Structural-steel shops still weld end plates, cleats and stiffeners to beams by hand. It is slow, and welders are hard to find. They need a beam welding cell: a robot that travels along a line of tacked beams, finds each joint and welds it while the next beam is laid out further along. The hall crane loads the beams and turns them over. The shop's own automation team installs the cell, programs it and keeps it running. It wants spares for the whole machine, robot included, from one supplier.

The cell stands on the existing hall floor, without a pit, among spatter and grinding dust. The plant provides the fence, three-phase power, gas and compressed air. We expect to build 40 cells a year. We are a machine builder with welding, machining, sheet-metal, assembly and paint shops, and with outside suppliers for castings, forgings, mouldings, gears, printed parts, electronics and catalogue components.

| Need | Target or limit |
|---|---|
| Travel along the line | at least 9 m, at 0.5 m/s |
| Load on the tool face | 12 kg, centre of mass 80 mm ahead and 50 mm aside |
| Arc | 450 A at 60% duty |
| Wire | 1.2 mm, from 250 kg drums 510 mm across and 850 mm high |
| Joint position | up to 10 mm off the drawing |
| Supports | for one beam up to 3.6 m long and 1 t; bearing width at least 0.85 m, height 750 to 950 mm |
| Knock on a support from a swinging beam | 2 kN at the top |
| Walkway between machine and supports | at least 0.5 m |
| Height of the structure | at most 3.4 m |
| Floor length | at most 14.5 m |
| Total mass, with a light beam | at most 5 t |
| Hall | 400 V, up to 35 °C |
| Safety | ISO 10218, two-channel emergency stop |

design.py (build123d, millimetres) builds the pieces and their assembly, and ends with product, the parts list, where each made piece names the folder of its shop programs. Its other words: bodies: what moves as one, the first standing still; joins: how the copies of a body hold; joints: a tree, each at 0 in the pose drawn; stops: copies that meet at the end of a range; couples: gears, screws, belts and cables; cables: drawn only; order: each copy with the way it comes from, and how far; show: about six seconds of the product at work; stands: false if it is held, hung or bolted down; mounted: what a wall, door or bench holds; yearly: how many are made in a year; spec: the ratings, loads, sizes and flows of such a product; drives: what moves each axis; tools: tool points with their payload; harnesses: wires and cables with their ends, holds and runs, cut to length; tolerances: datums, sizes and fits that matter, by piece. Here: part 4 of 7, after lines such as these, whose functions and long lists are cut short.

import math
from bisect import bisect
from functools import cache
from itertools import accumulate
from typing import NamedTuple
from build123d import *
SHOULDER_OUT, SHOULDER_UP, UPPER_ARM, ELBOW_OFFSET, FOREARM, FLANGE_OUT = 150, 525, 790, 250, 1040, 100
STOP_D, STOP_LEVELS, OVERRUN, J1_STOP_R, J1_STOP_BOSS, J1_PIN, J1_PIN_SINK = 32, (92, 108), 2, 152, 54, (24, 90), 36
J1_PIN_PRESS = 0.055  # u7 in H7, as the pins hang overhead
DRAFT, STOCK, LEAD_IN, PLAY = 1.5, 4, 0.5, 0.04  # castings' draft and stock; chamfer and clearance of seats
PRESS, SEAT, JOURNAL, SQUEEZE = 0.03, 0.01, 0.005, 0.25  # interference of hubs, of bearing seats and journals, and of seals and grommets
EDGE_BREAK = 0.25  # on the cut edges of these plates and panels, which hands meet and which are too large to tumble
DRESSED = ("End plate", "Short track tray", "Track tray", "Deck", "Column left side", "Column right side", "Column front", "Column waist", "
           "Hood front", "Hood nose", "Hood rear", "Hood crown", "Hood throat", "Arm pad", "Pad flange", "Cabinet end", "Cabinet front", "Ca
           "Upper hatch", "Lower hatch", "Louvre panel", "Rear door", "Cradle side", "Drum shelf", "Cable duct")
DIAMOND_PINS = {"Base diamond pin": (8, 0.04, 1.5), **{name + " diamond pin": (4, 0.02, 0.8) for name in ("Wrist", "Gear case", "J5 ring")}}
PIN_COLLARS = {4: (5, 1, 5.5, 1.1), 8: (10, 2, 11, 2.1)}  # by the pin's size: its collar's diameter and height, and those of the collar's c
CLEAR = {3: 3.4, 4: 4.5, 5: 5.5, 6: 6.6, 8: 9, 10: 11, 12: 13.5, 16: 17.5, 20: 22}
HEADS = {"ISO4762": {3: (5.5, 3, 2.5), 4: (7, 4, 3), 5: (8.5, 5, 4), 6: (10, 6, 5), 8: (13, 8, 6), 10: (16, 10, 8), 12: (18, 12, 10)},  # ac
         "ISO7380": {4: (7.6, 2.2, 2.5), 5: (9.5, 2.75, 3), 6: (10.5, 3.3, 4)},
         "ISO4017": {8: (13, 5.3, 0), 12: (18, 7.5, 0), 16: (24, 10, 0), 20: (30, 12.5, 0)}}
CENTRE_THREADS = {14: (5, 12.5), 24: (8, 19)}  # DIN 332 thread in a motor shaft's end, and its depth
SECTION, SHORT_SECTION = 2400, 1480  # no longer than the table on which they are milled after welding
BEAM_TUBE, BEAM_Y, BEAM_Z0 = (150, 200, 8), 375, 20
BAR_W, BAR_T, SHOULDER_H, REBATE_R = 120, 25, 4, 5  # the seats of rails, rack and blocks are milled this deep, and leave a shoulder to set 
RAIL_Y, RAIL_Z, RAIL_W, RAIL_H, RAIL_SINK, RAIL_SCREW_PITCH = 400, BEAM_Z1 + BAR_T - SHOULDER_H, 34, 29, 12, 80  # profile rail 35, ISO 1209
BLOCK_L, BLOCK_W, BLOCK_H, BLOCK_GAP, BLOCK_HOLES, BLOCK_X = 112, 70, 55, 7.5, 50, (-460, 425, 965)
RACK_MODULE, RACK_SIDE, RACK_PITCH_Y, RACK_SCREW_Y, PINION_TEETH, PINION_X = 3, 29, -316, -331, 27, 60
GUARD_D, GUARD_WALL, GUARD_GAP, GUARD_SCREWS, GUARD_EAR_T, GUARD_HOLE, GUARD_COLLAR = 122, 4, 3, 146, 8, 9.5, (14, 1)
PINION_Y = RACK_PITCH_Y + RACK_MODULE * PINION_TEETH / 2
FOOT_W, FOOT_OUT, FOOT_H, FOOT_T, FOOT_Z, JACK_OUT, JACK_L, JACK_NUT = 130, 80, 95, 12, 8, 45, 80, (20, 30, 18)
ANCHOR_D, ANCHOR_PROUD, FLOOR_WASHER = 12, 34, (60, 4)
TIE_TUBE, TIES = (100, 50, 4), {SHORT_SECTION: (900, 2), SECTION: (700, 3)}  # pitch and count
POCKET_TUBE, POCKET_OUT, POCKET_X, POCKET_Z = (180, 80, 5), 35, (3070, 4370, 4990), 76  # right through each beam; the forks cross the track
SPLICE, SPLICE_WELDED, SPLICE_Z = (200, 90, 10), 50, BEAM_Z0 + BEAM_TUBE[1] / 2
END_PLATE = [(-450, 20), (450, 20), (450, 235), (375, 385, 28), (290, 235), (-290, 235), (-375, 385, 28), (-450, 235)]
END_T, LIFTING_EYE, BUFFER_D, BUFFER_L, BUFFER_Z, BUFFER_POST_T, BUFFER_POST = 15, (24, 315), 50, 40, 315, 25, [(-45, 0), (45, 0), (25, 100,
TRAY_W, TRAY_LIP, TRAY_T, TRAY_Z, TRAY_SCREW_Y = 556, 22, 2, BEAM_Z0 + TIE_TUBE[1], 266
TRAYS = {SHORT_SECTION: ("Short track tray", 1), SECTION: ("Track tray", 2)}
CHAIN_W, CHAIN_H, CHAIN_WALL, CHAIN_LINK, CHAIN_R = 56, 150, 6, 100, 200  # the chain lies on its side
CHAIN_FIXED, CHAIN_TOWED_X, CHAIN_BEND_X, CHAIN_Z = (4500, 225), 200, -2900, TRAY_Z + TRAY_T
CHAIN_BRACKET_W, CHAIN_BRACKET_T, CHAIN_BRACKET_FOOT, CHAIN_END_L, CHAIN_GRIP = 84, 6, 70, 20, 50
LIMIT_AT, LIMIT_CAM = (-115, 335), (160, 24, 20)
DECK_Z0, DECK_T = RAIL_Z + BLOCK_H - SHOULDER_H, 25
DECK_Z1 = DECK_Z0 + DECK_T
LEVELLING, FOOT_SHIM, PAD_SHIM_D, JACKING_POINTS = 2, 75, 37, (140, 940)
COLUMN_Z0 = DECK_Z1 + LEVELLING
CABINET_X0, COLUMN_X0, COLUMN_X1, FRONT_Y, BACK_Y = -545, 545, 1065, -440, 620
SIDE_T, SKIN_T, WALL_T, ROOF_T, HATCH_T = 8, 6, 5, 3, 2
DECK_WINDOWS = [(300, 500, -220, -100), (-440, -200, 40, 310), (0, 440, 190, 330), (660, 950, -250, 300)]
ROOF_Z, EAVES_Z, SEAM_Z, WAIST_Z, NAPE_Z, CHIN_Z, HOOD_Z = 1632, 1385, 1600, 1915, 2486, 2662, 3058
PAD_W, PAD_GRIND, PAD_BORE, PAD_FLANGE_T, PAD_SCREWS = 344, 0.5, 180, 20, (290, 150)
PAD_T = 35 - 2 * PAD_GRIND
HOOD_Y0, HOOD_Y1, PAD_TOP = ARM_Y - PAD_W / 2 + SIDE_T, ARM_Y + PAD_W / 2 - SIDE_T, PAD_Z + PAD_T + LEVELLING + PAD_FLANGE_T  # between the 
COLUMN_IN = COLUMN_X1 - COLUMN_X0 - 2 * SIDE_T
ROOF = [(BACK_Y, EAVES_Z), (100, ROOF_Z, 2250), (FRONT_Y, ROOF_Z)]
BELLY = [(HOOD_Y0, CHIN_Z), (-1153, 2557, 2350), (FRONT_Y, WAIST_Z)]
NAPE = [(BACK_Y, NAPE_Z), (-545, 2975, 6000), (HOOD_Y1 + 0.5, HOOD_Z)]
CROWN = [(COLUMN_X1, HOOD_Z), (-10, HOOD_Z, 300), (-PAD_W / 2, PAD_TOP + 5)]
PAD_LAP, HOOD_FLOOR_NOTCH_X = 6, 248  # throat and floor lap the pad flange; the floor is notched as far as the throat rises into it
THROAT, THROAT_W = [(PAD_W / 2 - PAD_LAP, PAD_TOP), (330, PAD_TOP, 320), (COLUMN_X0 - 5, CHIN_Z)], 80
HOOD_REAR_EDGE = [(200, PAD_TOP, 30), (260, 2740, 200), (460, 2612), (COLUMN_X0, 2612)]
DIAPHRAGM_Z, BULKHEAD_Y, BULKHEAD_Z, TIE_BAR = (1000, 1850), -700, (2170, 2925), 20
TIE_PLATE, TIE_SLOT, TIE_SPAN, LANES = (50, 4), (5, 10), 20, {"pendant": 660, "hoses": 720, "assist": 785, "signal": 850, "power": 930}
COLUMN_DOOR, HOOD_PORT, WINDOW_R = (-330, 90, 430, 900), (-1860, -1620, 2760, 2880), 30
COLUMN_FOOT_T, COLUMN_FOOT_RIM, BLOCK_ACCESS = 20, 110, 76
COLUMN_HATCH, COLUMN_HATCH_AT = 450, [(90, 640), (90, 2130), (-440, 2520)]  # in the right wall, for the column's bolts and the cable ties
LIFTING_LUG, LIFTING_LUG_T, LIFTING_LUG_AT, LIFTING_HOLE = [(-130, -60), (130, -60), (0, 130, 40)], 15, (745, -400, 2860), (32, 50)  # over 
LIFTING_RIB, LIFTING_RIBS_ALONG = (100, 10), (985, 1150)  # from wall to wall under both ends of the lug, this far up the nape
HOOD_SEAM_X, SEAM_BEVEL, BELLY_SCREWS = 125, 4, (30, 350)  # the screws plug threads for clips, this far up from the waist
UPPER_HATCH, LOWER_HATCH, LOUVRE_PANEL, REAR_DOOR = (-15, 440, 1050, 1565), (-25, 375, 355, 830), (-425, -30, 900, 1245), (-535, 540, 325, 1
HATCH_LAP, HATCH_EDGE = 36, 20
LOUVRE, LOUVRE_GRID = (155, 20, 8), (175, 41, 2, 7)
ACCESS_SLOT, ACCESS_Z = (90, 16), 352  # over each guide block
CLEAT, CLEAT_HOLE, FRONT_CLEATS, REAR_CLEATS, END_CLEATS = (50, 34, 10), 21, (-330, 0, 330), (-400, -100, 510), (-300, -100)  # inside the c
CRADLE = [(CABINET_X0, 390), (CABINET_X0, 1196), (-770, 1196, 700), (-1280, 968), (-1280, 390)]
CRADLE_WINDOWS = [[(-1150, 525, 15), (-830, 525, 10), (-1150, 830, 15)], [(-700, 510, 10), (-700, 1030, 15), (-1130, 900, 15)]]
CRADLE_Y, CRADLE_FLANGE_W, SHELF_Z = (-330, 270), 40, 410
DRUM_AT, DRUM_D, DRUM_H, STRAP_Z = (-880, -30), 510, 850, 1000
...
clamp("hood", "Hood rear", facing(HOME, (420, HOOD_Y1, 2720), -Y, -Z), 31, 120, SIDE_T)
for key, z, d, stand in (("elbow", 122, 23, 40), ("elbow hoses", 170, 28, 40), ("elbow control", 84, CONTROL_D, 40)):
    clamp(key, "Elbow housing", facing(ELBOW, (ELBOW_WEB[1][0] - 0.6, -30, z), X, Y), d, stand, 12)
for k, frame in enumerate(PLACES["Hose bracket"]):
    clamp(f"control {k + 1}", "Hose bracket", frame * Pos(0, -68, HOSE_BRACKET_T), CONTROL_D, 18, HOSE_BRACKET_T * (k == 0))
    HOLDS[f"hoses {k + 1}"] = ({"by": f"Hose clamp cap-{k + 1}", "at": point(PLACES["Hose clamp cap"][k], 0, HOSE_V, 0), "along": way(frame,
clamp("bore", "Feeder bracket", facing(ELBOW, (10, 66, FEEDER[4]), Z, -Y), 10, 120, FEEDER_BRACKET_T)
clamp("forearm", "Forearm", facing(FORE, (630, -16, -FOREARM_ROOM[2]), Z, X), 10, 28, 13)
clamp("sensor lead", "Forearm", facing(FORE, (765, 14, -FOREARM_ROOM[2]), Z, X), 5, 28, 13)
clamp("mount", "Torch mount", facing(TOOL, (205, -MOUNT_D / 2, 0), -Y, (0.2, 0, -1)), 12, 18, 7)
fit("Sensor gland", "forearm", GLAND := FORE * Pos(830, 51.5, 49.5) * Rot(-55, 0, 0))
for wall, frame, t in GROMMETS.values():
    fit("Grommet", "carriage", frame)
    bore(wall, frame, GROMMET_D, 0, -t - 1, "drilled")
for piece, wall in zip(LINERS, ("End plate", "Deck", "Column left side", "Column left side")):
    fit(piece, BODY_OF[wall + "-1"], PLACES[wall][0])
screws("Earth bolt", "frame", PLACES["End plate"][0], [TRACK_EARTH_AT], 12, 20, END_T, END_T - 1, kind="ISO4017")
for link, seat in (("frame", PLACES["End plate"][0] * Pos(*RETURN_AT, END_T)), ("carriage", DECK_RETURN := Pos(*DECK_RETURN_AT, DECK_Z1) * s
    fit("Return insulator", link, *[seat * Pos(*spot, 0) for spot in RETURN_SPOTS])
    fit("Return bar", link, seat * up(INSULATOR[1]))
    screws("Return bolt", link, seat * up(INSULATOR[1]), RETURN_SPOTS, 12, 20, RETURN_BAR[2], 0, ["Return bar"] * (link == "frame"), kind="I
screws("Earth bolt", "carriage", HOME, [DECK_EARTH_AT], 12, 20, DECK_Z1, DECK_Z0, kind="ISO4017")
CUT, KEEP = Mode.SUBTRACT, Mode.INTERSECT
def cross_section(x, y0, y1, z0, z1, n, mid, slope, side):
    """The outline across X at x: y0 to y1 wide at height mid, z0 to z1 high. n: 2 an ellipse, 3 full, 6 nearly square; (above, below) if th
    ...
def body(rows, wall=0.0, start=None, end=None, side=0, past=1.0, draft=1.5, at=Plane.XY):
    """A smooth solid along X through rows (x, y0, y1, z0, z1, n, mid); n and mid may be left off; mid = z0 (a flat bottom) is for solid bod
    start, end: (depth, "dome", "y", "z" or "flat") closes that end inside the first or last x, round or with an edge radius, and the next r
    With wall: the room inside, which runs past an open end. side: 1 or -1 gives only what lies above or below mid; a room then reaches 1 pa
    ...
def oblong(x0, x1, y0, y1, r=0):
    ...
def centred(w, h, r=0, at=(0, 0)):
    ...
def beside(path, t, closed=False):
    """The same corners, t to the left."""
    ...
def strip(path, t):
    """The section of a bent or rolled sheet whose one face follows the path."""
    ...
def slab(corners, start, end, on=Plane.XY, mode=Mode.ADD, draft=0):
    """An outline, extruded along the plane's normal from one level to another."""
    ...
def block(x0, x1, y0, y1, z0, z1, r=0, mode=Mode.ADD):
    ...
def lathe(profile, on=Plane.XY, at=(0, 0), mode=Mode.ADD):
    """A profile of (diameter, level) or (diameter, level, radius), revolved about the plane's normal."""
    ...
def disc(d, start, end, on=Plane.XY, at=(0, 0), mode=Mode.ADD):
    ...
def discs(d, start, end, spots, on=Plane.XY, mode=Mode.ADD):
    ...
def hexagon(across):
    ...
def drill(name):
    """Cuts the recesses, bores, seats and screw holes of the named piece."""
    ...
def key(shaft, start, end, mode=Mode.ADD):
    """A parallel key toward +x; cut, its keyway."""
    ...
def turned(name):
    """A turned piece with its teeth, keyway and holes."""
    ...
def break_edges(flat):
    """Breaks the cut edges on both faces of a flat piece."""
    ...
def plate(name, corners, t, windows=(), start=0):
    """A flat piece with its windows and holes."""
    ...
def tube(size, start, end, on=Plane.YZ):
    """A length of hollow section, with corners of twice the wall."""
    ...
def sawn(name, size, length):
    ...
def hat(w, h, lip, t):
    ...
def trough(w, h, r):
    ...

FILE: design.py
# Bent and rolled pieces: the path of one face, thickness, plane of the section, and from where to where it runs
FOLDS = {
    "Foot": (trough(FOOT_W, FOOT_H, 2.75 * FOOT_T), FOOT_T, Plane.XZ, 0, FOOT_OUT),
    **{tray: (trough(TRAY_W, TRAY_LIP, 2 * TRAY_T), TRAY_T, Plane.YZ, *row(length / count - 4, 2)) for length, (tray, count) in TRAYS.items()},
    "Chain anchor": ([(0, CHAIN_H + 10), (0, 0, 2.2 * CHAIN_BRACKET_T), (CHAIN_BRACKET_FOOT, 0)], CHAIN_BRACKET_T, Plane.XZ, *row(CHAIN_BRACKET_W + 10, 2)),
    "Tow arm": ([(CHAIN_BRACKET_T, CHAIN_Z + 6 - DECK_Z0), (CHAIN_BRACKET_T, 0, 2.2 * CHAIN_BRACKET_T), (-CHAIN_BRACKET_FOOT, 0)], CHAIN_BRACKET_T, Plane.XZ, *row(CHAIN_BRACKET_W + 10, 2)),
    "Column belly": (BELLY, SKIN_T, Plane.YZ, *row(COLUMN_IN, 2)),
    "Column nape": (NAPE, SKIN_T, Plane.YZ, *row(COLUMN_IN, 2)),
    "Hood crown": (CROWN, SKIN_T, Plane.XZ, *row(HOOD_Y1 - HOOD_Y0, 2)),
    "Hood throat": (THROAT, SKIN_T, Plane.XZ, (HOOD_Y1 - HOOD_Y0) / 2 - THROAT_W, (HOOD_Y1 - HOOD_Y0) / 2),
    "Cabinet roof": (ROOF, ROOF_T, Plane.YZ, *row(COLUMN_X0 - CABINET_IN, 2)),
    "Cable duct": (hat(DUCT_W, DUCT_H, DUCT_LIP, DUCT_T), DUCT_T, Plane.YZ, *DUCT_X),
    "Cable bracket": ([(CABLE_BRACKET_X[1], BASE_ROOF), (CABLE_BRACKET_X[0], BASE_ROOF, 2.2 * CABLE_BRACKET_T), (CABLE_BRACKET_X[0], J1_TWIST_Z[0] - 17)], CABLE_BRACKET_T, Plane.XZ, *row(CABLE_BRACKET_W, 2)),
    "Feeder bracket": ([(FEEDER[0], FEEDER[4] - FEEDER_BRACKET_T), (J4_REAR - J4_COVER_T, FEEDER[4] - FEEDER_BRACKET_T, 2.2 * FEEDER_BRACKET_T), (J4_REAR - J4_COVER_T, ELBOW_OFFSET + 88)],
                       FEEDER_BRACKET_T, Plane.XZ, -78, 78),
}


def fold(name):
    path, t, on, start, end = FOLDS[name]
    slab(strip(path, t), start, end, on)


def folded(name, cuts=()):
    """A bent piece, less the outlines (corners, plane) that are cut right through it."""
    with BuildPart() as piece:
        fold(name)
        if name in DRESSED:  # its cut faces are those no wider than the sheet is thick
            chamfer({edge for face in piece.faces() if 2 * face.area < FOLDS[name][1] * face.outer_wire().length for edge in face.edges()}, EDGE_BREAK)
        for corners, on in cuts:
            slab(corners, -200, 200, on, CUT)
        drill(name)
    return piece.part


def machined(name, casting, faces=()):
    """A casting less its cores, faced off beyond the given planes, and bored."""
    solid, cores = casting
    with BuildPart() as piece:
        add(solid)
        for core in cores:
            add(core, mode=CUT)
        for on in faces:
            slab(centred(2000, 2000), 0, 50, on, CUT)
        drill(name)
    return piece.part


# ================================================================ Track and trestles
def make_track_beam():
    return sawn("Track beam", BEAM_TUBE, SECTION)


def make_short_track_beam():
    return sawn("Short track beam", BEAM_TUBE, SHORT_SECTION)


def make_pocket_track_beam():
    return sawn("Pocket track beam", BEAM_TUBE, SECTION)


def make_bar(name):
    return plate(name, centred(BARS[name], BAR_W), BAR_T)


def make_cross_tie():
    return sawn("Cross tie", TIE_TUBE, 2 * BEAM_Y - BEAM_TUBE[0])


def make_fork_pocket():
    return sawn("Fork pocket", POCKET_TUBE, BEAM_TUBE[0] + POCKET_OUT)


def make_foot():
    return folded("Foot", [([(-FOOT_OUT, 45), (-FOOT_OUT, FOOT_H), (-22, FOOT_H)], Plane.YZ)])


def make_track_tray():
    return folded("Track tray")


def make_short_track_tray():
    return folded("Short track tray")


def make_buffer_post():
    return plate("Buffer post", BUFFER_POST, BUFFER_POST_T)


def make_splice_plate():
    return plate("Splice plate", centred(*SPLICE[:2], 8, (SPLICE[0] / 2 - SPLICE_WELDED, 0)), SPLICE[2])


def make_end_plate():
    return plate("End plate", END_PLATE, END_T, [oblong(*INLET, WINDOW_R)])


def make_return_bar():
    return plate("Return bar", centred(*RETURN_BAR[:2], 5), RETURN_BAR[2])


def make_limit_cam():
    return plate("Limit cam", centred(*LIMIT_CAM[:2]), LIMIT_CAM[2])


def chain_window(level):
    return centred(CHAIN_W - 2 * CHAIN_WALL, CHAIN_H - 70, 10, (0, level + CHAIN_H / 2)), Plane.YZ


def make_chain_anchor():
    return folded("Chain anchor", [chain_window(0)])


def make_tow_arm():
    return folded("Tow arm", [chain_window(CHAIN_Z - DECK_Z0)])


def make_trestle_foot():
    return plate("Trestle foot", centred(*TRESTLE_FOOT[:2], 3), TRESTLE_FOOT[2])


def make_trestle_leg():
    with BuildPart() as leg:
        tube(TRESTLE_TUBE, 0, TRESTLE_H - TRESTLE_TUBE[1] - TRESTLE_FOOT[2], Plane.XY)
    return leg.part


def make_trestle_top():  # the paint is ground off where the beam and the return clamp bear
    return sawn("Trestle top", TRESTLE_TUBE, TRESTLE_L)


def make_trestle_cap():
    return plate("Trestle cap", centred(TRESTLE_TUBE[0] - 4, TRESTLE_TUBE[1] - 4, 8), TRESTLE_CAP_T)


# ================================================================ Carriage, column and cabinet
def make_deck():  # the carriage is lifted on forks under it
    return plate("Deck", oblong(CABINET_IN, COLUMN_X1, FRONT_Y + WALL_T, BACK_Y), DECK_T, [oblong(*window, WINDOW_R) for window in DECK_WINDOWS])


def make_pinion_guard():  # a cup under the deck, notched for the rack
    floor = RAIL_Z - GUARD_GAP - DECK_Z0
    with BuildPart() as guard:
        lathe([(0, floor - GUARD_WALL), (GUARD_D, floor - GUARD_WALL, GUARD_WALL), (GUARD_D, 0), (0, 0)])
        slab(centred(GUARD_SCREWS + 20, 24, 8), -GUARD_EAR_T, 0)
        disc(GUARD_D - 2 * GUARD_WALL, floor, 0, mode=CUT)
        block(-GUARD_D, GUARD_D, -GUARD_D, RACK_PITCH_Y + RACK_MODULE + GUARD_GAP - PINION_Y, floor - GUARD_WALL, RAIL_Z + RACK_SIDE + 2 * GUARD_GAP - DECK_Z0, mode=CUT)
        drill("Pinion guard")
    return guard.part


def column_outline():
    top = HOOD_Z - SKIN_T
    return [(FRONT_Y, COLUMN_Z0), (BACK_Y, COLUMN_Z0), *NAPE, (NAPE[-1][0], top), (HOOD_Y0, top), *BELLY]


def make_column_left_side():
    return plate("Column left side", column_outline(), SIDE_T, [oblong(*COLUMN_DOOR, WINDOW_R), oblong(*HOOD_PORT, WINDOW_R), centred(90, 100, 15, SOCKET_AT)])


def make_column_right_side():
    return plate("Column right side", column_outline(), SIDE_T, [centred(*[COLUMN_HATCH - 2 * HATCH_LAP] * 2, 2 * WINDOW_R, at) for at in COLUMN_HATCH_AT])

def make_column_hatch():
    return plate("Column hatch", centred(COLUMN_HATCH, COLUMN_HATCH, 25), HATCH_T)


def make_lifting_lug():
    (_, y, z), (d, high) = LIFTING_LUG_AT, LIFTING_HOLE
    with BuildPart() as lug:
        slab([(y + dy, z + dz, *r) for dy, dz, *r in LIFTING_LUG], 0, LIFTING_LUG_T)
        slab(column_outline(), 0, LIFTING_LUG_T, mode=CUT)
        disc(d, 0, LIFTING_LUG_T, at=(y, z + high), mode=CUT)
    return lug.part


def make_lifting_rib():
    return plate("Lifting rib", centred(COLUMN_IN, LIFTING_RIB[0]), LIFTING_RIB[1])


def make_column_foot():  # open over the screws of the guide blocks
    middle = PLACES["Column foot"][0].position
    notches = [centred(BLOCK_ACCESS, BLOCK_ACCESS + 20 * (s < 0), 10, (BLOCK_X[-1] - middle.X, s * RAIL_Y - 10 * (s < 0) - middle.Y)) for s in SIDES]
    return plate("Column foot", centred(*COLUMN_PLAN), COLUMN_FOOT_T, [centred(*(v - 2 * COLUMN_FOOT_RIM for v in COLUMN_PLAN), 40), *notches])


def cable_windows(length):
    """Two windows with a bar between them, which carries a tie plate."""
    return [oblong(*row(COLUMN_IN - 140, 2), *sorted((s * TIE_BAR / 2, s * (length / 2 - 110))), 30) for s in SIDES]


def make_diaphragm():
    return plate("Diaphragm", centred(*COLUMN_PLAN, 12), SKIN_T, cable_windows(COLUMN_PLAN[1]))


def make_bulkhead():
    height = BULKHEAD_Z[1] - BULKHEAD_Z[0]
    return plate("Bulkhead", centred(COLUMN_IN, height, 12), SKIN_T, cable_windows(height))


def make_tie_plate():
    return plate("Tie plate", centred(COLUMN_IN - 40, TIE_PLATE[0]), TIE_PLATE[1], [centred(*TIE_SLOT, 1, (x - COLUMN_MID + dx, 0)) for x in LANES.values() for dx in row(TIE_SPAN, 2)])


def access_slots(x, z):
    return [centred(*ACCESS_SLOT, 6, (spot - x, ACCESS_Z - z)) for spot in BLOCK_X]


def make_column_front():
    return plate("Column front", centred(COLUMN_IN, SEAM_Z - COLUMN_Z0), SKIN_T, access_slots(COLUMN_MID, (SEAM_Z + COLUMN_Z0) / 2)[2:], -SKIN_T)


def make_column_waist():
    return plate("Column waist", centred(COLUMN_IN, WAIST_Z - SEAM_Z - 3), SKIN_T, start=-SKIN_T)


def make_column_back():
    return plate("Column back", centred(COLUMN_IN, NAPE_Z - SKIN_T - COLUMN_Z0), SKIN_T)


def make_column_belly():
    return folded("Column belly")


def make_column_nape():
    return folded("Column nape")


def make_hood_crown():
    return folded("Hood crown")


def make_hood_throat():
    return folded("Hood throat")


def hood_wall(x0, x1):
    """One of the two butt-welded plates of the hood's front."""
    with BuildPart() as wall:
        slab([*CROWN, (-PAD_W / 2, PAD_TOP), *THROAT[1:], (COLUMN_X1, CHIN_Z)], 0, SIDE_T)
        block(x0, x1, CHIN_Z, HOOD_Z, 0, SIDE_T, mode=KEEP)
        break_edges(wall)
        slab([(HOOD_SEAM_X, SIDE_T - SEAM_BEVEL), (HOOD_SEAM_X, SIDE_T), (HOOD_SEAM_X - SEAM_BEVEL, SIDE_T)], -HOOD_Z, -CHIN_Z, Plane.XZ, CUT)
    return wall.part


def make_hood_front():
    return hood_wall(HOOD_SEAM_X, COLUMN_X1)


def make_hood_nose():
    return hood_wall(-PAD_W / 2, HOOD_SEAM_X)


def make_hood_rear():
    return plate("Hood rear", [(COLUMN_X0, HOOD_Z), *CROWN[1:], (-PAD_W / 2, PAD_TOP), *HOOD_REAR_EDGE], SIDE_T)


def make_hood_floor():  # closes the hood to a box between pad flange and column, above the cables
    x0, y0 = PAD_W / 2 - PAD_LAP, HOOD_Y0 + THROAT_W
    return plate("Hood floor", [(x0, y0), (HOOD_FLOOR_NOTCH_X, y0), (HOOD_FLOOR_NOTCH_X, HOOD_Y0), (COLUMN_X0, HOOD_Y0), (COLUMN_X0, HOOD_Y1), (x0, HOOD_Y1)], SKIN_T)


def pad_plate(name, t):
    with BuildPart() as pad:
        slab(centred(PAD_W, PAD_W, 8), 0, t)
        disc(PAD_BORE, 0, t, mode=CUT)
        break_edges(pad)
        drill(name)
    return pad.part


def make_arm_pad():
    return pad_plate("Arm pad", PAD_T)


def make_pad_flange():
    return pad_plate("Pad flange", PAD_FLANGE_T)


def opening(hatch):
    return beside(oblong(*hatch, HATCH_LAP + 15), HATCH_LAP, closed=True)


def make_cabinet_front():
    windows = [opening(hatch) for hatch in (UPPER_HATCH, LOWER_HATCH, LOUVRE_PANEL)] + access_slots(0, 0)[:2]
    return plate("Cabinet front", oblong(CABINET_IN, COLUMN_X0, DECK_Z0, ROOF_Z - ROOF_T), WALL_T, windows)


def make_cabinet_rear():
    return plate("Cabinet rear", oblong(CABINET_IN, COLUMN_X0, DECK_Z1, EAVES_Z - ROOF_T), WALL_T, [opening(REAR_DOOR)])


def make_cabinet_end():
    return plate("Cabinet end", [(FRONT_Y, DECK_Z0), (BACK_Y, DECK_Z0), *ROOF], SKIN_T)


def make_cabinet_roof():
    return folded("Cabinet roof")


def make_roof_rib():  # stitch-welded to the roof along its outer side
    top = beside(ROOF, ROOF_T)
    with BuildPart() as rib:
        slab(top + [(y, z - ROOF_RIB_H, r) for y, z, r in top[::-1]], 0, ROOF_RIB_T)
        block(FRONT_Y + WALL_T, BACK_Y - WALL_T, DECK_Z1, ROOF_Z, 0, ROOF_RIB_T, mode=KEEP)
    return rib.part


def make_cabinet_cleat():
    return plate("Cabinet cleat", oblong(*row(CLEAT[0], 2), 0, CLEAT[1]), CLEAT[2])


def hatch(name, r, windows=()):
    x0, x1, z0, z1 = HATCHES[name]
    return plate(name, centred(x1 - x0, z1 - z0, r), HATCH_T, windows)


def make_upper_hatch():
    return hatch("Upper hatch", 25)


def make_lower_hatch():
    return hatch("Lower hatch", 25)


def make_rear_door():  # the fan blows filtered air in; it leaves by the slots behind the units and by the louvres
    slots = [centred(300, 8, 3, (x, bank + z)) for x, bank in grid(500, 460) if x > 0 or bank < 0 for z in row(24, 10)]
    return hatch("Rear door", 25, [centred(FAN_CUT, FAN_CUT, 2, FAN_AT), *slots])


def louvre_spots():
    dx, dz, across, high = LOUVRE_GRID
    return [(x, z) for x in row(dx, across) for z in row(dz, high)]


def make_louvre_panel():
    length, width, rise = LOUVRE
    with BuildPart() as louvre:
        slab([(-width / 2, 0), (width / 2, 0), (-width / 2, rise)], -length / 2, length / 2, Plane.YZ)
        slab([(-length / 2, 0), (length / 2, 0), (length / 2 - rise, rise), (rise - length / 2, rise)], -width, width, Plane.XZ, KEEP)
    with BuildPart() as panel:
        add(hatch("Louvre panel", 0))
        add([Pos(*spot, HATCH_T) * louvre.part for spot in louvre_spots()])
        add([Pos(*spot, 0) * louvre.part for spot in louvre_spots()], mode=CUT)
        mouths = {y - width / 2 for _, y in louvre_spots()}
        chamfer([lip for lip in panel.edges().filter_by(Axis.X) if round(lip.center().Y) in mouths and round(lip.center().Z) != HATCH_T], EDGE_BREAK)
    return panel.part


def make_cradle_side():
    return plate("Cradle side", CRADLE, SKIN_T, CRADLE_WINDOWS)


def make_cradle_flange():
    return plate("Cradle flange", centred(CRADLE[1][1] - CRADLE[0][1], CRADLE_FLANGE_W), SKIN_T)


def make_drum_saddle():
    wall = CABINET_X0 - DRUM_AT[0]
    with BuildPart() as saddle:
        block(wall - SADDLE_DEEP, wall, *row(SADDLE_W, 2), 0, SKIN_T)
        disc(DRUM_D, 0, SKIN_T, Plane(spin(180)), mode=CUT)
    return saddle.part


def make_drum_shelf():
    return plate("Drum shelf", centred(CRADLE[0][0] - CRADLE[-1][0], CRADLE_Y[1] - CRADLE_Y[0] - 2 * SKIN_T), SKIN_T)


def make_service_post():
    level, slope = roof_at(POST_AT[1])
    with BuildPart() as post:
        tube(POST_TUBE, level - POST_TOP - 10, 0, Plane.XY)
        split(bisect_by=Plane(up(level - POST_TOP) * Rot(-slope, 0, 0)))
        drill("Service post")
    return post.part


def make_socket_plate():
    return plate("Socket plate", centred(*SOCKET_PLATE, 10), SOCKET_PLATE_T, [centred(34, 34, 12)])


def make_battery_board():
    with BuildPart() as laminate:
        slab(centred(*BATTERY_BOARD), 0, BOARD_T)
        discs(3.2, 0, BOARD_T, BOARD_SPOTS, mode=CUT)
    return laminate.part


# ================================================================ The arm's castings: each gives its outer body and its cores
# The pattern maker's small fillets in the inside corners are left off
def parted(corners, below, above, on=Plane.XY, mode=Mode.ADD):
    """An outline that lies in the parting plane, with draft to both sides."""
    with BuildPart() as halves:
        slab(corners, 0, below, on, draft=DRAFT)
        slab(corners, 0, above, on, draft=DRAFT)
    return halves.part if mode == Mode.PRIVATE else add(halves.part, mode=mode)


def lying_drum(d, start, end, edge, on):
    """A drum whose axis lies in the parting plane, with draft on both ends and the first one rounded."""
    lean = d * math.tan(math.radians(DRAFT))
    with BuildPart() as drum:
        lathe([(0, start - 0.5), (d, start - 0.5, edge), (d, end + 1), (0, end + 1)], on)
        slab([(start, 0), (start + lean, -d), (end - lean, -d), (end, 0), (end - lean, d), (start + lean, d)], -d, d, Plane((0, 0, 0), on.z_dir, -on.x_dir), KEEP)
    return drum.part


def cast_lug(spot, root, tip, on=Plane.XY, about=(0, 0)):
    """A stop lug with draft, which has its nominal size where the lugs meet."""
    across = lambda level: STOP_D + 2 * math.tan(math.radians(DRAFT)) * (abs(level - tip) - (STOP_LEVELS[1] - STOP_LEVELS[0]) / 2)
    lathe([(0, root), (across(root), root), (across(tip), tip, 3), (0, tip)], on, (about[0] + spot[0], about[1] + spot[1]))


@cache
def base_casting():
    with BuildPart() as shell:
        slab(centred(BASE_SIDE, BASE_SIDE, 22), -STOCK, BASE_FLANGE_T, draft=DRAFT)
        lathe([(0, BASE_FLANGE_T - 1), (BASE_D[0], BASE_FLANGE_T - 1), (BASE_D[1], BASE_H + STOCK, 12), (0, BASE_H + STOCK)])
        lathe([(0, -STOCK), (J1_STOP_BOSS + 13, -STOCK), (J1_STOP_BOSS, BASE_H + STOCK, 3), (0, BASE_H + STOCK)], at=(0, J1_STOP_R))
        slab(oblong(-BASE_BACK - 9, -60, *row(BASE_BOX_W + 16, 2), 14), -STOCK, BASE_BOX_H, draft=DRAFT)
        split(bisect_by=Plane.YZ.offset(-BASE_BACK))  # the core forms this face
    with BuildPart() as core:
        lathe([(0, -50), (BASE_D[0] - 2 * BASE_WALL - 6, -50), (BASE_D[0] - 2 * BASE_WALL, -STOCK), (BASE_D[1] - 2 * BASE_WALL + 4, BASE_ROOF, 15), (0, BASE_ROOF)])
        slab(oblong(14 - BASE_BACK, -60, *row(BASE_WINDOW + 2, 2), 10), BASE_FLANGE_T, BASE_ROOF - 20)
        slab(centred(BASE_WINDOW, BASE_WINDOW, 20, (0, BASE_WINDOW_Z)), -BASE_BACK - 10, 24 - BASE_BACK, Plane.YZ)
    return shell.part, [core.part]


def make_base():  # four M16 on a 300 square, a dowel and a diamond pin
    return machined("Base", base_casting(), [-Plane.XY])


def reducer_core(reducer, seat, end, at=(0, 0)):
    """The core for a reducer's bore, with a print at both ends."""
    wide, gears, floor = reducer.pilot - 2 * STOCK, PLANET_ROOM[reducer] - 2 * STOCK, seat - reducer.spigot + STOCK - 1
    return lathe([(0, end), (reducer.hub_d + 4, end), (reducer.hub_d + 8, floor - PLANET_T), (gears, floor - PLANET_T), (gears, floor), (wide, floor), (wide, seat), (wide - 6, seat + 35), (0, seat + 35)],
                 Plane.XZ, at, Mode.PRIVATE)


@cache
def turret_casting():
    hub = (SHOULDER_OUT, SHOULDER_UP)
    with BuildPart() as shell:
        slab(TURRET_PLAN, TURRET_Z0 - 10, TURRET_Z1 + 10)
        slab(TURRET_SIDE, -200, 200, Plane.YZ, KEEP)
        slab(oblong(*TURRET_TAB, 6), 120, J1_STOP_R + J1_STOP_BOSS / 2, Plane.XZ, draft=DRAFT)
        parted(TURRET_DRUM, -TURRET_FAR, J2_SEAT - 3, Plane.XZ)
        parted(oblong(*TURRET_NOSE, 4), *row(TURRET_NOSE_W, 2), Plane.XZ)
        slab(TURRET_WING, TURRET_WEB, J2_SEAT - 6, Plane.XZ, draft=DRAFT)
        slab(TURRET_RIB, TURRET_WEB, J2_SEAT - 6, Plane.XZ, draft=DRAFT)
        lathe([(0, TURRET_WEB), (J2_REDUCER.case_d + 10, TURRET_WEB), (J2_REDUCER.case_d + 8, J2_SEAT + STOCK), (0, J2_SEAT + STOCK)], Plane.XZ, hub)
        for spot in stop_lugs("J2")[1]:
            cast_lug(spot, TURRET_WEB + 5, STOP_LEVELS[1], Plane.XZ, hub)
    with BuildPart() as well:
        slab(beside(TURRET_DRUM, TURRET_RIM, closed=True), -TURRET_FAR, TURRET_WEB - 1, Plane.XZ)
        block(0, 300, -100, 100, 300, TURRET_Z1 + 22, mode=CUT)
        lathe([(0, J2_MOTOR_SEAT - STOCK), (J2_MOTOR_BOSS, J2_MOTOR_SEAT - STOCK), (J2_MOTOR_BOSS + 8, TURRET_WEB), (0, TURRET_WEB)], Plane.XZ, hub, CUT)
        add(reducer_core(J2_REDUCER, J2_SEAT, 0, hub))
    with BuildPart() as room:
        wide = J1_ROOM_D - 2 * STOCK
        lathe([(0, TURRET_Z0 - 64), (wide, TURRET_Z0 - 60), (wide, J1_ROOM_Z - STOCK), (PIPE_D + 8, J1_ROOM_Z - STOCK), (PIPE_D + 8, TURRET_Z1 + 35), (0, TURRET_Z1 + 37)])
    return shell.part, [well.part, room.part]


def make_turret():
    return machined("Turret", turret_casting(), [-Plane.XY.offset(TURRET_Z0)])


@cache
def upper_arm_casting():
    with BuildPart() as shell:
        add(body(LINK_ROWS, start=(LINK_ROWS[0][2], "z"), end=(LINK_ROWS[-1][2], "z")))
        for x, reducer, dish in ((0, J2_REDUCER, LINK_RECESS[0]), (UPPER_ARM, J3_REDUCER, LINK_RECESS[1])):
            face = LINK_FACE - OUTPUT_SEAT - STOCK
            lathe([(0, face), (reducer.output_d + 20, face), (reducer.output_d + 24, LINK_MID - 4), (0, LINK_MID - 4)], at=(x, 0))
            lathe([(0, LINK_FLOOR + 3), (dish, LINK_FLOOR + 3, 5), (dish + 22, LINK_PADS + 6), (0, LINK_PADS + 6)], at=(x, 0), mode=CUT)
        for j, x in (("J2", 0), ("J3", UPPER_ARM)):
            cast_lug(stop_lugs(j)[0], LINK_MID - 10, STOP_LEVELS[0], about=(x, 0))
        for spot in DUCT_SPOTS + POST_SPOTS:
            lathe([(0, LINK_PADS - 14), (25, LINK_PADS - 14), (22, LINK_PADS + 3), (0, LINK_PADS + 3)], at=spot)
    with BuildPart() as core:
        shank = [(LINK_ROOM[0], *LINK_ROWS[3][1:]), *LINK_ROWS[3:-3], (LINK_ROOM[1], *LINK_ROWS[-3][1:])]
        add(body(shank, LINK_WALL, start=(20, "flat"), end=(20, "flat")))
        for x in LINK_WINDOW_X:
            slab(centred(60, 34, 15, (x, DUCT_MID)), LINK_MID + 5, LINK_PADS + 25, draft=2 * DRAFT)
    return shell.part, [core.part]


def make_upper_arm():
    return machined("Upper arm", upper_arm_casting())


@cache
def elbow_casting():
    axis, (large, small) = (0, ELBOW_OFFSET), J4_BARREL
    with BuildPart() as web:
        slab(oblong(*J4_NECK), 0, -52, Plane.XZ, draft=DRAFT)
        slab(oblong(*J4_NECK), 0, CHEEK[0] + 5, Plane.XZ, draft=DRAFT)
        parted(oblong(*J4_BOSS, 4), -64, CHEEK[0] + 4, Plane.XZ)
        parted(ELBOW_WEB, -45, CHEEK[0] + 3, Plane.XZ)
    with BuildPart() as shell:
        slab(ELBOW_CHEEK, *CHEEK, Plane.XZ, draft=2 * DRAFT)
        fillet(shell.faces().sort_by(Axis.Y)[0].edges(), 5)
        for rib in ELBOW_RIBS:
            slab(oblong(*rib, 6), CHEEK[1] - 1, CHEEK[1] + 10, Plane.XZ, draft=15)
        slab(oblong(*ELBOW_CROSS_RIB), CHEEK[1] - 1, CHEEK[1] + 8, Plane.XZ, draft=15)
        lathe([(0, J3_MOTOR_SEAT - STOCK), (128, J3_MOTOR_SEAT - STOCK), (132, CHEEK[0] + 5), (J3_REDUCER.case_d + 6, CHEEK[0] + 5), (J3_REDUCER.case_d + 4, J3_SEAT + STOCK), (0, J3_SEAT + STOCK)], Plane.XZ)
        lathe([(0, J4_REAR - STOCK - 2), (large, J4_REAR - 3), (large, J4_ROOM_X + 4, 50), (small, J4_FRONT + 3), (0, J4_FRONT + STOCK + 2)], Plane.YZ, axis)
        add(web.part)
        for spot in stop_lugs("J3")[1]:
            cast_lug(spot, CHEEK[0] + 10, STOP_LEVELS[1], Plane.XZ)
        slab(oblong(*ELBOW_POCKET, 8), CHEEK[1] + 1, CHEEK[0] + 8, Plane.XZ, CUT, draft=5)
    with BuildPart() as room:
        lathe([(0, J4_REAR - 48), (J4_ROOM_D, J4_REAR - 45), (J4_ROOM_D, J4_ROOM_X, 3), (92, J4_ROOM_X), (92, J4_FRONT + 40), (0, J4_FRONT + 42)], Plane.YZ, axis)
    with BuildPart() as gears:
        add(reducer_core(J3_REDUCER, J3_SEAT, 20))
    return shell.part, [room.part, gears.part]


def make_elbow_housing():
    return machined("Elbow housing", elbow_casting())


@cache
def forearm_skin():
    return body(FOREARM_ROWS)


def forearm_room():
    """What the forearm and its lid enclose."""
    near, far, half = FOREARM_ROOM
    back = TUBE_X[1] + FOREARM_BACK_T
    with BuildPart() as room:
        slab([(near, -half, 14), (far, -half, 36), (far, half, 36), (near, half, 14)], back, FOREARM_X1 + 10, Plane.YZ)
        slab([(back, far + 1), (back, -52), (back + 22, FOREARM_SPLIT - 2), (back + 48, near - 1), (FOREARM_X1 + 11, near - 1), (FOREARM_X1 + 11, far + 1)], -half - 1, half + 1, mode=KEEP)
    return room.part


@cache
def forearm_casting():
    with BuildPart() as shell:
        add(forearm_skin())
        parted(oblong(TUBE_X[1] - 2.9, FOREARM_X1 + 2.9, FOREARM_SPLIT - STOCK, 100), -80, 80, mode=KEEP)
    return shell.part, [forearm_room()]


def make_forearm():
    return machined("Forearm", forearm_casting(), [Plane.XZ.offset(-FOREARM_SPLIT), -Plane.YZ.offset(TUBE_X[1]), Plane.YZ.offset(FOREARM_X1)])


def make_forearm_lid():
    with BuildPart() as lid:
        add(forearm_skin())
        block(TUBE_X[1] + 20, FOREARM_X1 - 2, -200, FOREARM_SPLIT, -100, 100, mode=KEEP)
        add(forearm_room(), mode=CUT)
        drill("Forearm lid")
    return lid.part


@cache
def wrist_body_casting():
    rim = FOREARM_ROWS[-1][1:]
    with BuildPart() as shell:
        extrude(Face(cross_section(WRIST_BACK - 10, *rim, math.tan(math.radians(DRAFT)), 0)), 40, dir=(1, 0, 0))
        parted(oblong(WRIST_BACK - STOCK, WRIST_BACK + WRIST_FLANGE_T + 5, -150, 100), -80, 80, mode=KEEP)
        block(WRIST_BACK + WRIST_FLANGE_T, 0, -150, 100, -80, 80, mode=CUT)  # the core forms the screws' face
        add(body(PRONG_ROWS))
        add(lying_drum(PRONG_D, PRONG[0], PRONG[1] + STOCK, 5, Plane.XZ))
    with BuildPart() as passage:
        disc(PASSAGE + 8, WRIST_BACK - 10, WRIST_BACK + WRIST_FLANGE_T + 2, Plane.YZ)
    with BuildPart() as gears:
        lathe([(0, PRONG[0] - 20), (50, PRONG[0] - 19), (50, 72), (J5_ROOM_D - 8, 72), (J5_ROOM_D - 8, PRONG[1] + 30), (0, PRONG[1] + 32)], Plane.XZ)
    return shell.part, [passage.part, gears.part]


def make_wrist_body():
    return machined("Wrist body", wrist_body_casting(), [-Plane.YZ.offset(WRIST_BACK)])


@cache
def wrist_housing_casting():
    (x0, x1), (inner, outer) = WRIST_X, WRIST_SIDE
    with BuildPart() as shell:
        add(lying_drum(WRIST_D, x0 - 1.5, x1 + STOCK, 14, Plane.YZ))
        add(lying_drum(WRIST_D - 4, inner - 1.5, outer + STOCK, 5, Plane.XZ))
    with BuildPart() as core:
        lathe([(0, x0 - 21), (38, x0 - 20), (38, 25), (68, 25), (68, x1 + 35), (0, x1 + 37)], Plane.YZ)
    return shell.part, [core.part]


def make_wrist_housing():
    return machined("Wrist housing", wrist_housing_casting())


# ================================================================ The arm's turned, milled, cut and printed pieces
def make_cable_pipe():
    return turned("Cable pipe")


def make_j1_stop_pin():
    d, length = J1_PIN
    with BuildPart() as pin:
        disc(d + J1_PIN_PRESS, 0, length)
        chamfer(pin.edges().filter_by(GeomType.CIRCLE), 2 * LEAD_IN)
    return pin.part


def make_j1_gear():
    return turned("J1 gear")


def make_j1_pinion():
    return turned("J1 pinion")


def make_j4_spindle():
    return turned("J4 spindle")


def make_j4_cap():
    return turned("J4 cap")


def make_j4_cover():
    return turned("J4 cover")


def make_forearm_tube():
    return turned("Forearm tube")


def make_j5_spindle():
    return turned("J5 spindle")


def make_j5_retainer():
    return turned("J5 retainer")


def make_tool_flange():
    return turned("Tool flange")


def make_j6_cap():
    return turned("J6 cap")


def make_j6_nut():
    return turned("J6 nut")


def make_j4_lock_ring():
    return turned("J4 lock ring")


def make_wrist_lock_ring():
    return turned("Wrist lock ring")


def make_wrist_pinion():
    return turned("Wrist pinion")


def make_wrist_gear():
    return turned("Wrist gear")


def make_track_pinion():
    return turned("Track pinion")


def make_wrist_gear_case():
    return plate("Wrist gear case", GEAR_CASE, GEAR_CASE_T)


def make_j5_cover():  # inside, a pilot and the boss for the cross shaft's needle bearing
    with BuildPart() as cover:
        slab(J5_COVER, 0, J5_COVER_T)
        disc(J5_ROOM_D - PLAY, -J5_COVER_PILOT, 0)
        disc(J5_COVER_BOSS, CROSS_STEADY_W - PRONG[1], 0)
        drill("J5 cover")
    return cover.part


def make_torch_adapter():
    return plate("Torch adapter", ADAPTER, ADAPTER_X[1] - ADAPTER_X[0])


def make_sensor_bar():
    with BuildPart() as bar:
        block(*SENSOR_BAR)
        drill("Sensor bar")
    return bar.part


def make_spatter_shield():
    with BuildPart() as shield:
        slab(SHIELD, -SENSOR[2], SHIELD_T - SENSOR[2], Plane.XZ)
        drill("Spatter shield")
    return shield.part


def make_connector_plate():
    x, z = BASE_SOCKETS["Power socket"][0]
    return plate("Connector plate", centred(*PLATE_SIZE, 8), PLATE_T, [centred(*POWER_CUT_OUT, 3, (x, z - PLATE_Z))])


def make_cable_bracket():
    return folded("Cable bracket")


def make_j4_cable_guide():  # the torch cable runs in the tube, the servo wires in the slot and the sensor lead in the bore beside it
    (flange, t), (width, radius, sweep), sleeve, lip, floor = GUIDE_FLANGE, GUIDE_SLOT, PASSAGE - 2 * GUIDE_GAP, 0.5, -2
    lined, end, outside = TUBE_X[0] + 8 - GUIDE_X, TORCH_WAY_END - GUIDE_X, TORCH_WAY + 2 * GUIDE_WALL
    with BuildPart() as guide:
        lathe([(flange, -t), (flange, 0), (sleeve, 0, 2), (sleeve, lined), (0, lined), (0, floor), (sleeve, floor), (sleeve, -t, 2.5)])
        with BuildSketch(Plane.XY.offset(floor)) as slot:
            with BuildLine(mode=Mode.PRIVATE) as middle:
                CenterArc((GUIDE_SLOT_OFF, 0), radius, -sweep, sweep)
            SlotArc(middle.edge(), width)
            with Locations(SENSOR_WAY_AT):
                Circle(SENSOR_WAY / 2)
        extrude(slot.sketch, lined - floor, dir=Z, mode=CUT)
        fillet(guide.edges(Select.LAST).filter_by(GeomType.CIRCLE), lip)
        lathe([(outside, lined - 2 * lip), (outside, end, lip), (0, end), (0, lined - 2 * lip)], at=(TORCH_WAY_OFF, 0))
        disc(TORCH_WAY, floor, end, at=(TORCH_WAY_OFF, 0), mode=CUT)
        fillet(guide.edges(Select.LAST).filter_by(GeomType.CIRCLE), lip)
        drill("J4 cable guide")
    return guide.part


def make_cable_duct():
    return folded("Cable duct", [(centred(*size, 1, (x, y)), Plane.XY) for size, xs in ((TIE_SLOT[::-1], DUCT_TIE_X), (DUCT_SLOT, DUCT_SLOT_X)) for x in xs for y in row(TIE_SPAN, 2)])


def make_feeder_bracket():
    return folded("Feeder bracket", [(centred(100, 100, 40, (0, ELBOW_OFFSET)), Plane.YZ)])


def make_j1_mark_plate():
    return plate("J1 mark plate", centred(*MARK_PLATE[:2], 3), MARK_PLATE[2])


def make_dress_plate():
    return plate("Dress plate", DRESS_PLATE, DRESS_T)


def make_hose_bracket():
    return plate("Hose bracket", oblong(*row(HOSE_BRACKET_W, 2), *HOSE_BRACKET_V, 5), HOSE_BRACKET_T)


def hose_clamp(name, side):
    """One half of a hose clamp."""
    with BuildPart() as half:
        slab(centred(HOSE_BRACKET_W, HOSE_CLAMP_W, 0, (0, HOSE_V)), 0, side * HOSE_CLAMP_T)
        drill(name)
    return half.part


def make_hose_clamp_base():
    return hose_clamp("Hose clamp base", -1)


def make_hose_clamp_cap():
    return hose_clamp("Hose clamp cap", 1)


def make_battery_box():
    w, h, deep = BATTERY_BOX
    with BuildPart() as box:
        slab(centred(w, h, 8), 0, deep)
        fillet(box.faces().sort_by(Axis.Z)[-1].edges(), 2)
        slab(centred(w - 2 * COVER_WALL, h - 2 * COVER_WALL, 5), 0, deep - COVER_WALL, mode=CUT)
        discs(14, 0, deep - COVER_WALL, BATTERY_BOX_SPOTS)
        drill("Battery box")
    return box.part


def cover_posts(j, end, on=Plane.XY):
    """Two posts by which a cover is screwed to its motor's brake."""
    servo = MOTORS[j][0]
    discs(12, -servo.ends[1], -end, circle_of(servo.side - 14, 2, 90), on)


def motor_cap(j, rows):
    """A cap over a motor's brake and encoder, slotted for the leads."""
    servo, backward, end = MOTORS[j][0], Plane(origin=(0, 0, 0), x_dir=(0, 0, -1), z_dir=(1, 0, 0)), (22, "flat")
    with BuildPart() as cap:
        add(body(rows, end=end, draft=0, at=backward))
        add(body(rows, COVER_WALL, end=end, draft=0, at=backward), mode=CUT)
        cover_posts(j, rows[-1][0] - 1)
        slab(oblong(-26, 26, -servo.ends[2] - 4, 20, 10), 0, 200, Plane.YZ, CUT)
        drill(j + " motor cover")
    return cap.part

def make_j1_motor_cover():
    return motor_cap("J1", J1_CAP)


def make_j2_motor_cover():
    return motor_cap("J2", J2_CAP)


def make_j3_motor_cover():
    return motor_cap("J3", J3_CAP)


def make_j4_motor_cover():
    x0, x1, y0, y1, z0, z1 = J4_HOOD
    with BuildPart() as cover:
        block(*J4_HOOD, 6)
        fillet(cover.faces().sort_by(Axis.Z)[0].edges(), 4)
        block(x0 + COVER_WALL, x1 - COVER_WALL, y0 + COVER_WALL, y1 - COVER_WALL, z0 + COVER_WALL, z1, 3, CUT)
        for notch in (beside(ELBOW_CHEEK, -J4_HOOD_GAP, closed=True), oblong(J4_MOTOR_AT[0], x1, ELBOW_CHEEK[5][1] - J4_HOOD_GAP, z1)):  # for the cheek; it runs out square through the front wall
            slab(notch, CHEEK[0] - J4_HOOD_GAP, CHEEK[1] + 1, Plane.XZ, CUT)
        cover_posts("J4", J4_MOTOR_Z - z0 - 1, Plane(ELBOW.inverse() * PLACES["J4 motor stator"][0]))
        slab(oblong(J4_MOTOR_AT[0] - 24, J4_MOTOR_AT[0] + 24, z0 + 10, z1 + 20, 10), -y1 - 1, -y1 + 10, Plane.XZ, CUT)
        drill("J4 motor cover")
    return cover.part


# ================================================================ Bought parts, drawn to their sizes
@cache
def make_screw(kind, d, length):
    with BuildPart() as screw:
        if kind == "ISO2338":
            disc(d, 0, length)
        else:
            lathe([(0, 0), (0, -length), (0.8 * d, -length), (d, 0.1 * d - length), (d, 0)])
        if kind == "ISO4026":
            slab(hexagon(d / 2), -0.4 * length, 0, mode=CUT)
        elif kind in HEADS:
            across, high, socket = HEADS[kind][d]
            if kind == "ISO4017":
                slab(hexagon(across), 0, high)
            else:
                lathe([(0, 0), (across, 0), (across, high * (0.15 if kind == "ISO7380" else 0.9)), (across * (0.5 if kind == "ISO7380" else 0.9), high), (0, high)])
                slab(hexagon(socket), 0.45 * high, high, mode=CUT)
    return screw.part


def make_diamond_pin(name):  # the round shank is pressed in, the collar is caught between the two pieces, and the head bears on two lands
    d, play, land = DIAMOND_PINS[name]
    head, shank, length, nose = d - play, d + SEAT, 1.5 * d, d / 4
    collar, high, _, sunk = PIN_COLLARS[d]
    flank = [(land / 2, -head / 2), ((d - nose) / 2, 0), (land / 2, head / 2)]
    with BuildPart() as pin:
        lathe([(0, -length), (head - 1.5 * nose, -length), (head, nose - length), (head, sunk - high), (0, sunk - high)])
        slab([(s * x, s * y) for s in SIDES for x, y in flank], -length, sunk, mode=KEEP)
        lathe([(0, sunk - high), (collar, sunk - high), (collar, sunk), (shank, sunk), (shank, length - LEAD_IN), (d - 2 * LEAD_IN, length), (0, length)])
    return pin.part


def make_nut(d, across, high):
    with BuildPart() as nut:
        slab(hexagon(across), 0, high)
        disc(d, 0, high, mode=CUT)
    return nut.part


def make_jack_screw():
    (d, across, _), foot = JACK_NUT, FLOOR_WASHER[1] - JACK_L
    with BuildPart() as screw:
        slab(hexagon(across), 0, high := HEADS["ISO4017"][d][1])
        disc(d, foot, 0)
        disc(ANCHOR_D + 0.5, foot, high, mode=CUT)
    return screw.part


def make_floor_washer():
    return plain_ring(CLEAR[ANCHOR_D], *FLOOR_WASHER)


def make_floor_anchor():  # with its washer and nut; the 80 mm in the concrete are left off
    with BuildPart() as anchor:
        disc(ANCHOR_D, -PLACES["Floor anchor"][0].position.Z, ANCHOR_PROUD)
        disc(24, 0, 2.5)
        slab(hexagon(18), 2.5, 13)
    return anchor.part


def make_trestle_anchor():  # with its washer and nut; the 100 mm in the concrete are left off
    d, proud, nut_top = TRESTLE_ANCHOR
    with BuildPart() as anchor:
        disc(d, -TRESTLE_FOOT[2], proud)
        disc(30, 0, 3)
        slab(hexagon(24), 3, nut_top)
    return anchor.part


def make_j4_pinion_nut():
    (d, high), thread = J4_NUT, J4_PAIR[0]
    with BuildPart() as nut:
        lathe([(thread, 0), (22.5, 0), (d, 1.5), (d, high), (thread, high)])
        for spot in circle_of(d, 4):
            slab(centred(4, 4, 0, spot), 0, high, mode=CUT)
    return nut.part


def make_j6_key():
    with BuildPart() as feather:
        slab(centred(*J6_KEY, J6_KEY[1] / 2), 0, J6_KEY[1])
    return feather.part


def plain_ring(inside, outside, width):
    with BuildPart() as ring:
        disc(outside, 0, width)
        disc(inside, 0, width, mode=CUT)
    return ring.part


def make_needle_bearing(name):
    return plain_ring(*NEEDLES[name][:3])


def make_shim(name):
    shaft, outside, t, *_ = SHIMS[name]
    return plain_ring(shaft + 0.1, outside, t)


def make_column_shim():
    with BuildPart() as shim:
        slab(centred(FOOT_SHIM, FOOT_SHIM, 5), 0, LEVELLING)
        block(-CLEAR[20] / 2, FOOT_SHIM, *row(CLEAR[20], 2), 0, LEVELLING, CLEAR[20] / 2, CUT)
    return shim.part


def make_pad_shim():
    return plain_ring(CLEAR[12], PAD_SHIM_D, LEVELLING)


def make_flange_liner():
    return plain_ring(FLANGE_LINER[0], FLANGE_BORE + 2 * PRESS, FLANGE_LINER[1])


def make_bearing_ring(name, outer):
    _, inside, outside, width, *_ = BEARINGS[name]
    race = inside + 0.32 * (outside - inside)
    return plain_ring(race + 0.06, outside, width) if outer else plain_ring(inside, race, width)


def make_seal(name):
    shaft, outside, width, *_ = SEALS[name]
    step, lip, case = (outside - shaft) / 3, shaft - 2 * SQUEEZE, outside + SQUEEZE
    with BuildPart() as seal:
        lathe([(shaft + step / 2, 0), (case, 0), (case, width), (outside - step, width), (outside - step, width / 3), (shaft + step, width / 3), (shaft + step, 0.8 * width), (lip, 0.8 * width), (lip, 0.6 * width)])
    return seal.part


def servo_block(servo, start, end):
    """A length of motor case, with its corners cut away for the screws."""
    inner = servo.circle / math.sqrt(8) - HEADS["ISO4762"][servo.screw][0] / 2 - 1.5
    slab(centred(servo.side, servo.side), start, end)
    for spot in grid(2 * inner + servo.side, 2 * inner + servo.side):
        slab(centred(servo.side, servo.side, servo.screw, spot), start, end, mode=CUT)


@cache
def make_motor_stator(servo):
    with BuildPart() as stator:
        servo_block(servo, -servo.ends[0], -servo.flange_t)
        slab(centred(servo.side, servo.side, servo.side / 8), -servo.flange_t, 0)
        disc(servo.pilot - PLAY, 0, PILOT_H)
        disc(0.5 * servo.side + 1, 8 - servo.ends[0], -servo.flange_t - 4, mode=CUT)
        disc(servo.shaft + 0.06, -servo.ends[0], PILOT_H, mode=CUT)
        discs(CLEAR[servo.screw], -servo.flange_t, 0, circle_of(servo.circle, 4, 45), mode=CUT)
    return stator.part


@cache
def make_motor_rotor(servo):
    stack, brake, encoder = servo.ends
    with BuildPart() as rotor:
        disc(servo.shaft, -brake - 8, servo.shaft_l)
        disc(0.5 * servo.side, 10 - stack, -servo.flange_t - 6)
        disc(0.5 * servo.side, -stack - 8, -stack - 4)  # brake disc
        disc(0.4 * servo.side, -brake - 10, -brake - 8)  # code disc
        key(servo.shaft, 9, 0.8 * servo.shaft_l)
        if servo.shaft in CENTRE_THREADS:
            d, deep = CENTRE_THREADS[servo.shaft]
            disc(d, servo.shaft_l - deep, servo.shaft_l, mode=CUT)
    return rotor.part


@cache
def make_motor_brake(servo):
    stack, brake, encoder = servo.ends
    with BuildPart() as case:
        servo_block(servo, -brake, -stack)
        disc(0.5 * servo.side + 1, -stack - 8.3, -stack - 3.7, mode=CUT)
        disc(servo.shaft + 1, -brake, -stack, mode=CUT)
        discs(4, -brake, 8 - brake, circle_of(servo.side - 14, 2, 90), mode=CUT)
    return case.part


def motor_sockets(servo):
    """Mouths of the power and the encoder socket."""
    return [(servo.side * 0.3 + 10, y, -sum(servo.ends[1:]) / 2) for *_, y in servo.plugs]


@cache
def make_motor_encoder(servo):
    stack, brake, encoder = servo.ends
    with BuildPart() as cap:
        lathe([(0, -encoder), (0.54 * servo.side, -encoder, 3), (0.54 * servo.side, -brake), (0, -brake)])
        block(8, motor_sockets(servo)[0][0] - 5, *row(servo.plugs[0][1] - 2 * servo.plugs[0][2] - 2, 2), 1 - encoder, -brake)
        disc(0.4 * servo.side + 2, -brake - 12, -brake, mode=CUT)
        for (x, y, z), (_, across, _) in zip(motor_sockets(servo), servo.plugs):
            disc(across - 3, x - 5, x, Plane.YZ, (y, z))
    return cap.part


def make_reducer_case(j):
    r = REDUCERS[j][0]
    with BuildPart() as case:
        disc(r.case_d, 0, r.flange_t)
        disc(r.pilot - PLAY, -r.spigot, r.length - 6)
        disc(r.output_d + 0.06, -r.spigot, r.length, mode=CUT)
        discs(r.output_d / 25, 0.13 * r.length, 0.47 * r.length, circle_of(r.output_d, 40))  # ring pins
        drill(j + " reducer case")
    return case.part


def make_reducer_carrier(j):
    r = REDUCERS[j][0]
    with BuildPart() as carrier:
        disc(r.output_d - PLAY, -r.spigot, 0.11 * r.length)
        disc(r.output_d - PLAY, 0.49 * r.length, r.length)
        discs(r.output_d / 7, 0, 0.5 * r.length, circle_of(2 * r.crank_r, 3, 60))
        disc(r.bore, -r.spigot, r.length, mode=CUT)
        discs(r.output_d / 9 + 0.06, -r.spigot, 0.8 * r.length, circle_of(2 * r.crank_r, 3), mode=CUT)
        drill(j + " reducer carrier")
    return carrier.part


def make_reducer_disc(j):  # drawn on centre, clear of the pins
    r = REDUCERS[j][0]
    tip, t = r.output_d * 24 / 25 - 0.6, 0.15 * r.length
    with BuildPart() as wheel:
        disc(tip, 0, t)
        discs(r.output_d / 22, 0, t, circle_of(tip, 39), mode=CUT)
        discs(r.output_d / 7 + 3, 0, t, circle_of(2 * r.crank_r, 3, 60), mode=CUT)
        discs(r.output_d / 7 + 0.06, 0, t, circle_of(2 * r.crank_r, 3), mode=CUT)
        disc(r.bore + 4, 0, t, mode=CUT)
    return wheel.part


def make_reducer_crank(j):
    r = REDUCERS[j][0]
    with BuildPart() as crank:
        disc(r.output_d / 9, -r.spigot - 2, 0.78 * r.length)
        disc(r.output_d / 7, 0.12 * r.length, 0.48 * r.length)
        disc(2 * r.crank_r - r.sun_d - 0.2, -r.spigot - 1 - PLANET_T, -r.spigot - 1)
    return crank.part
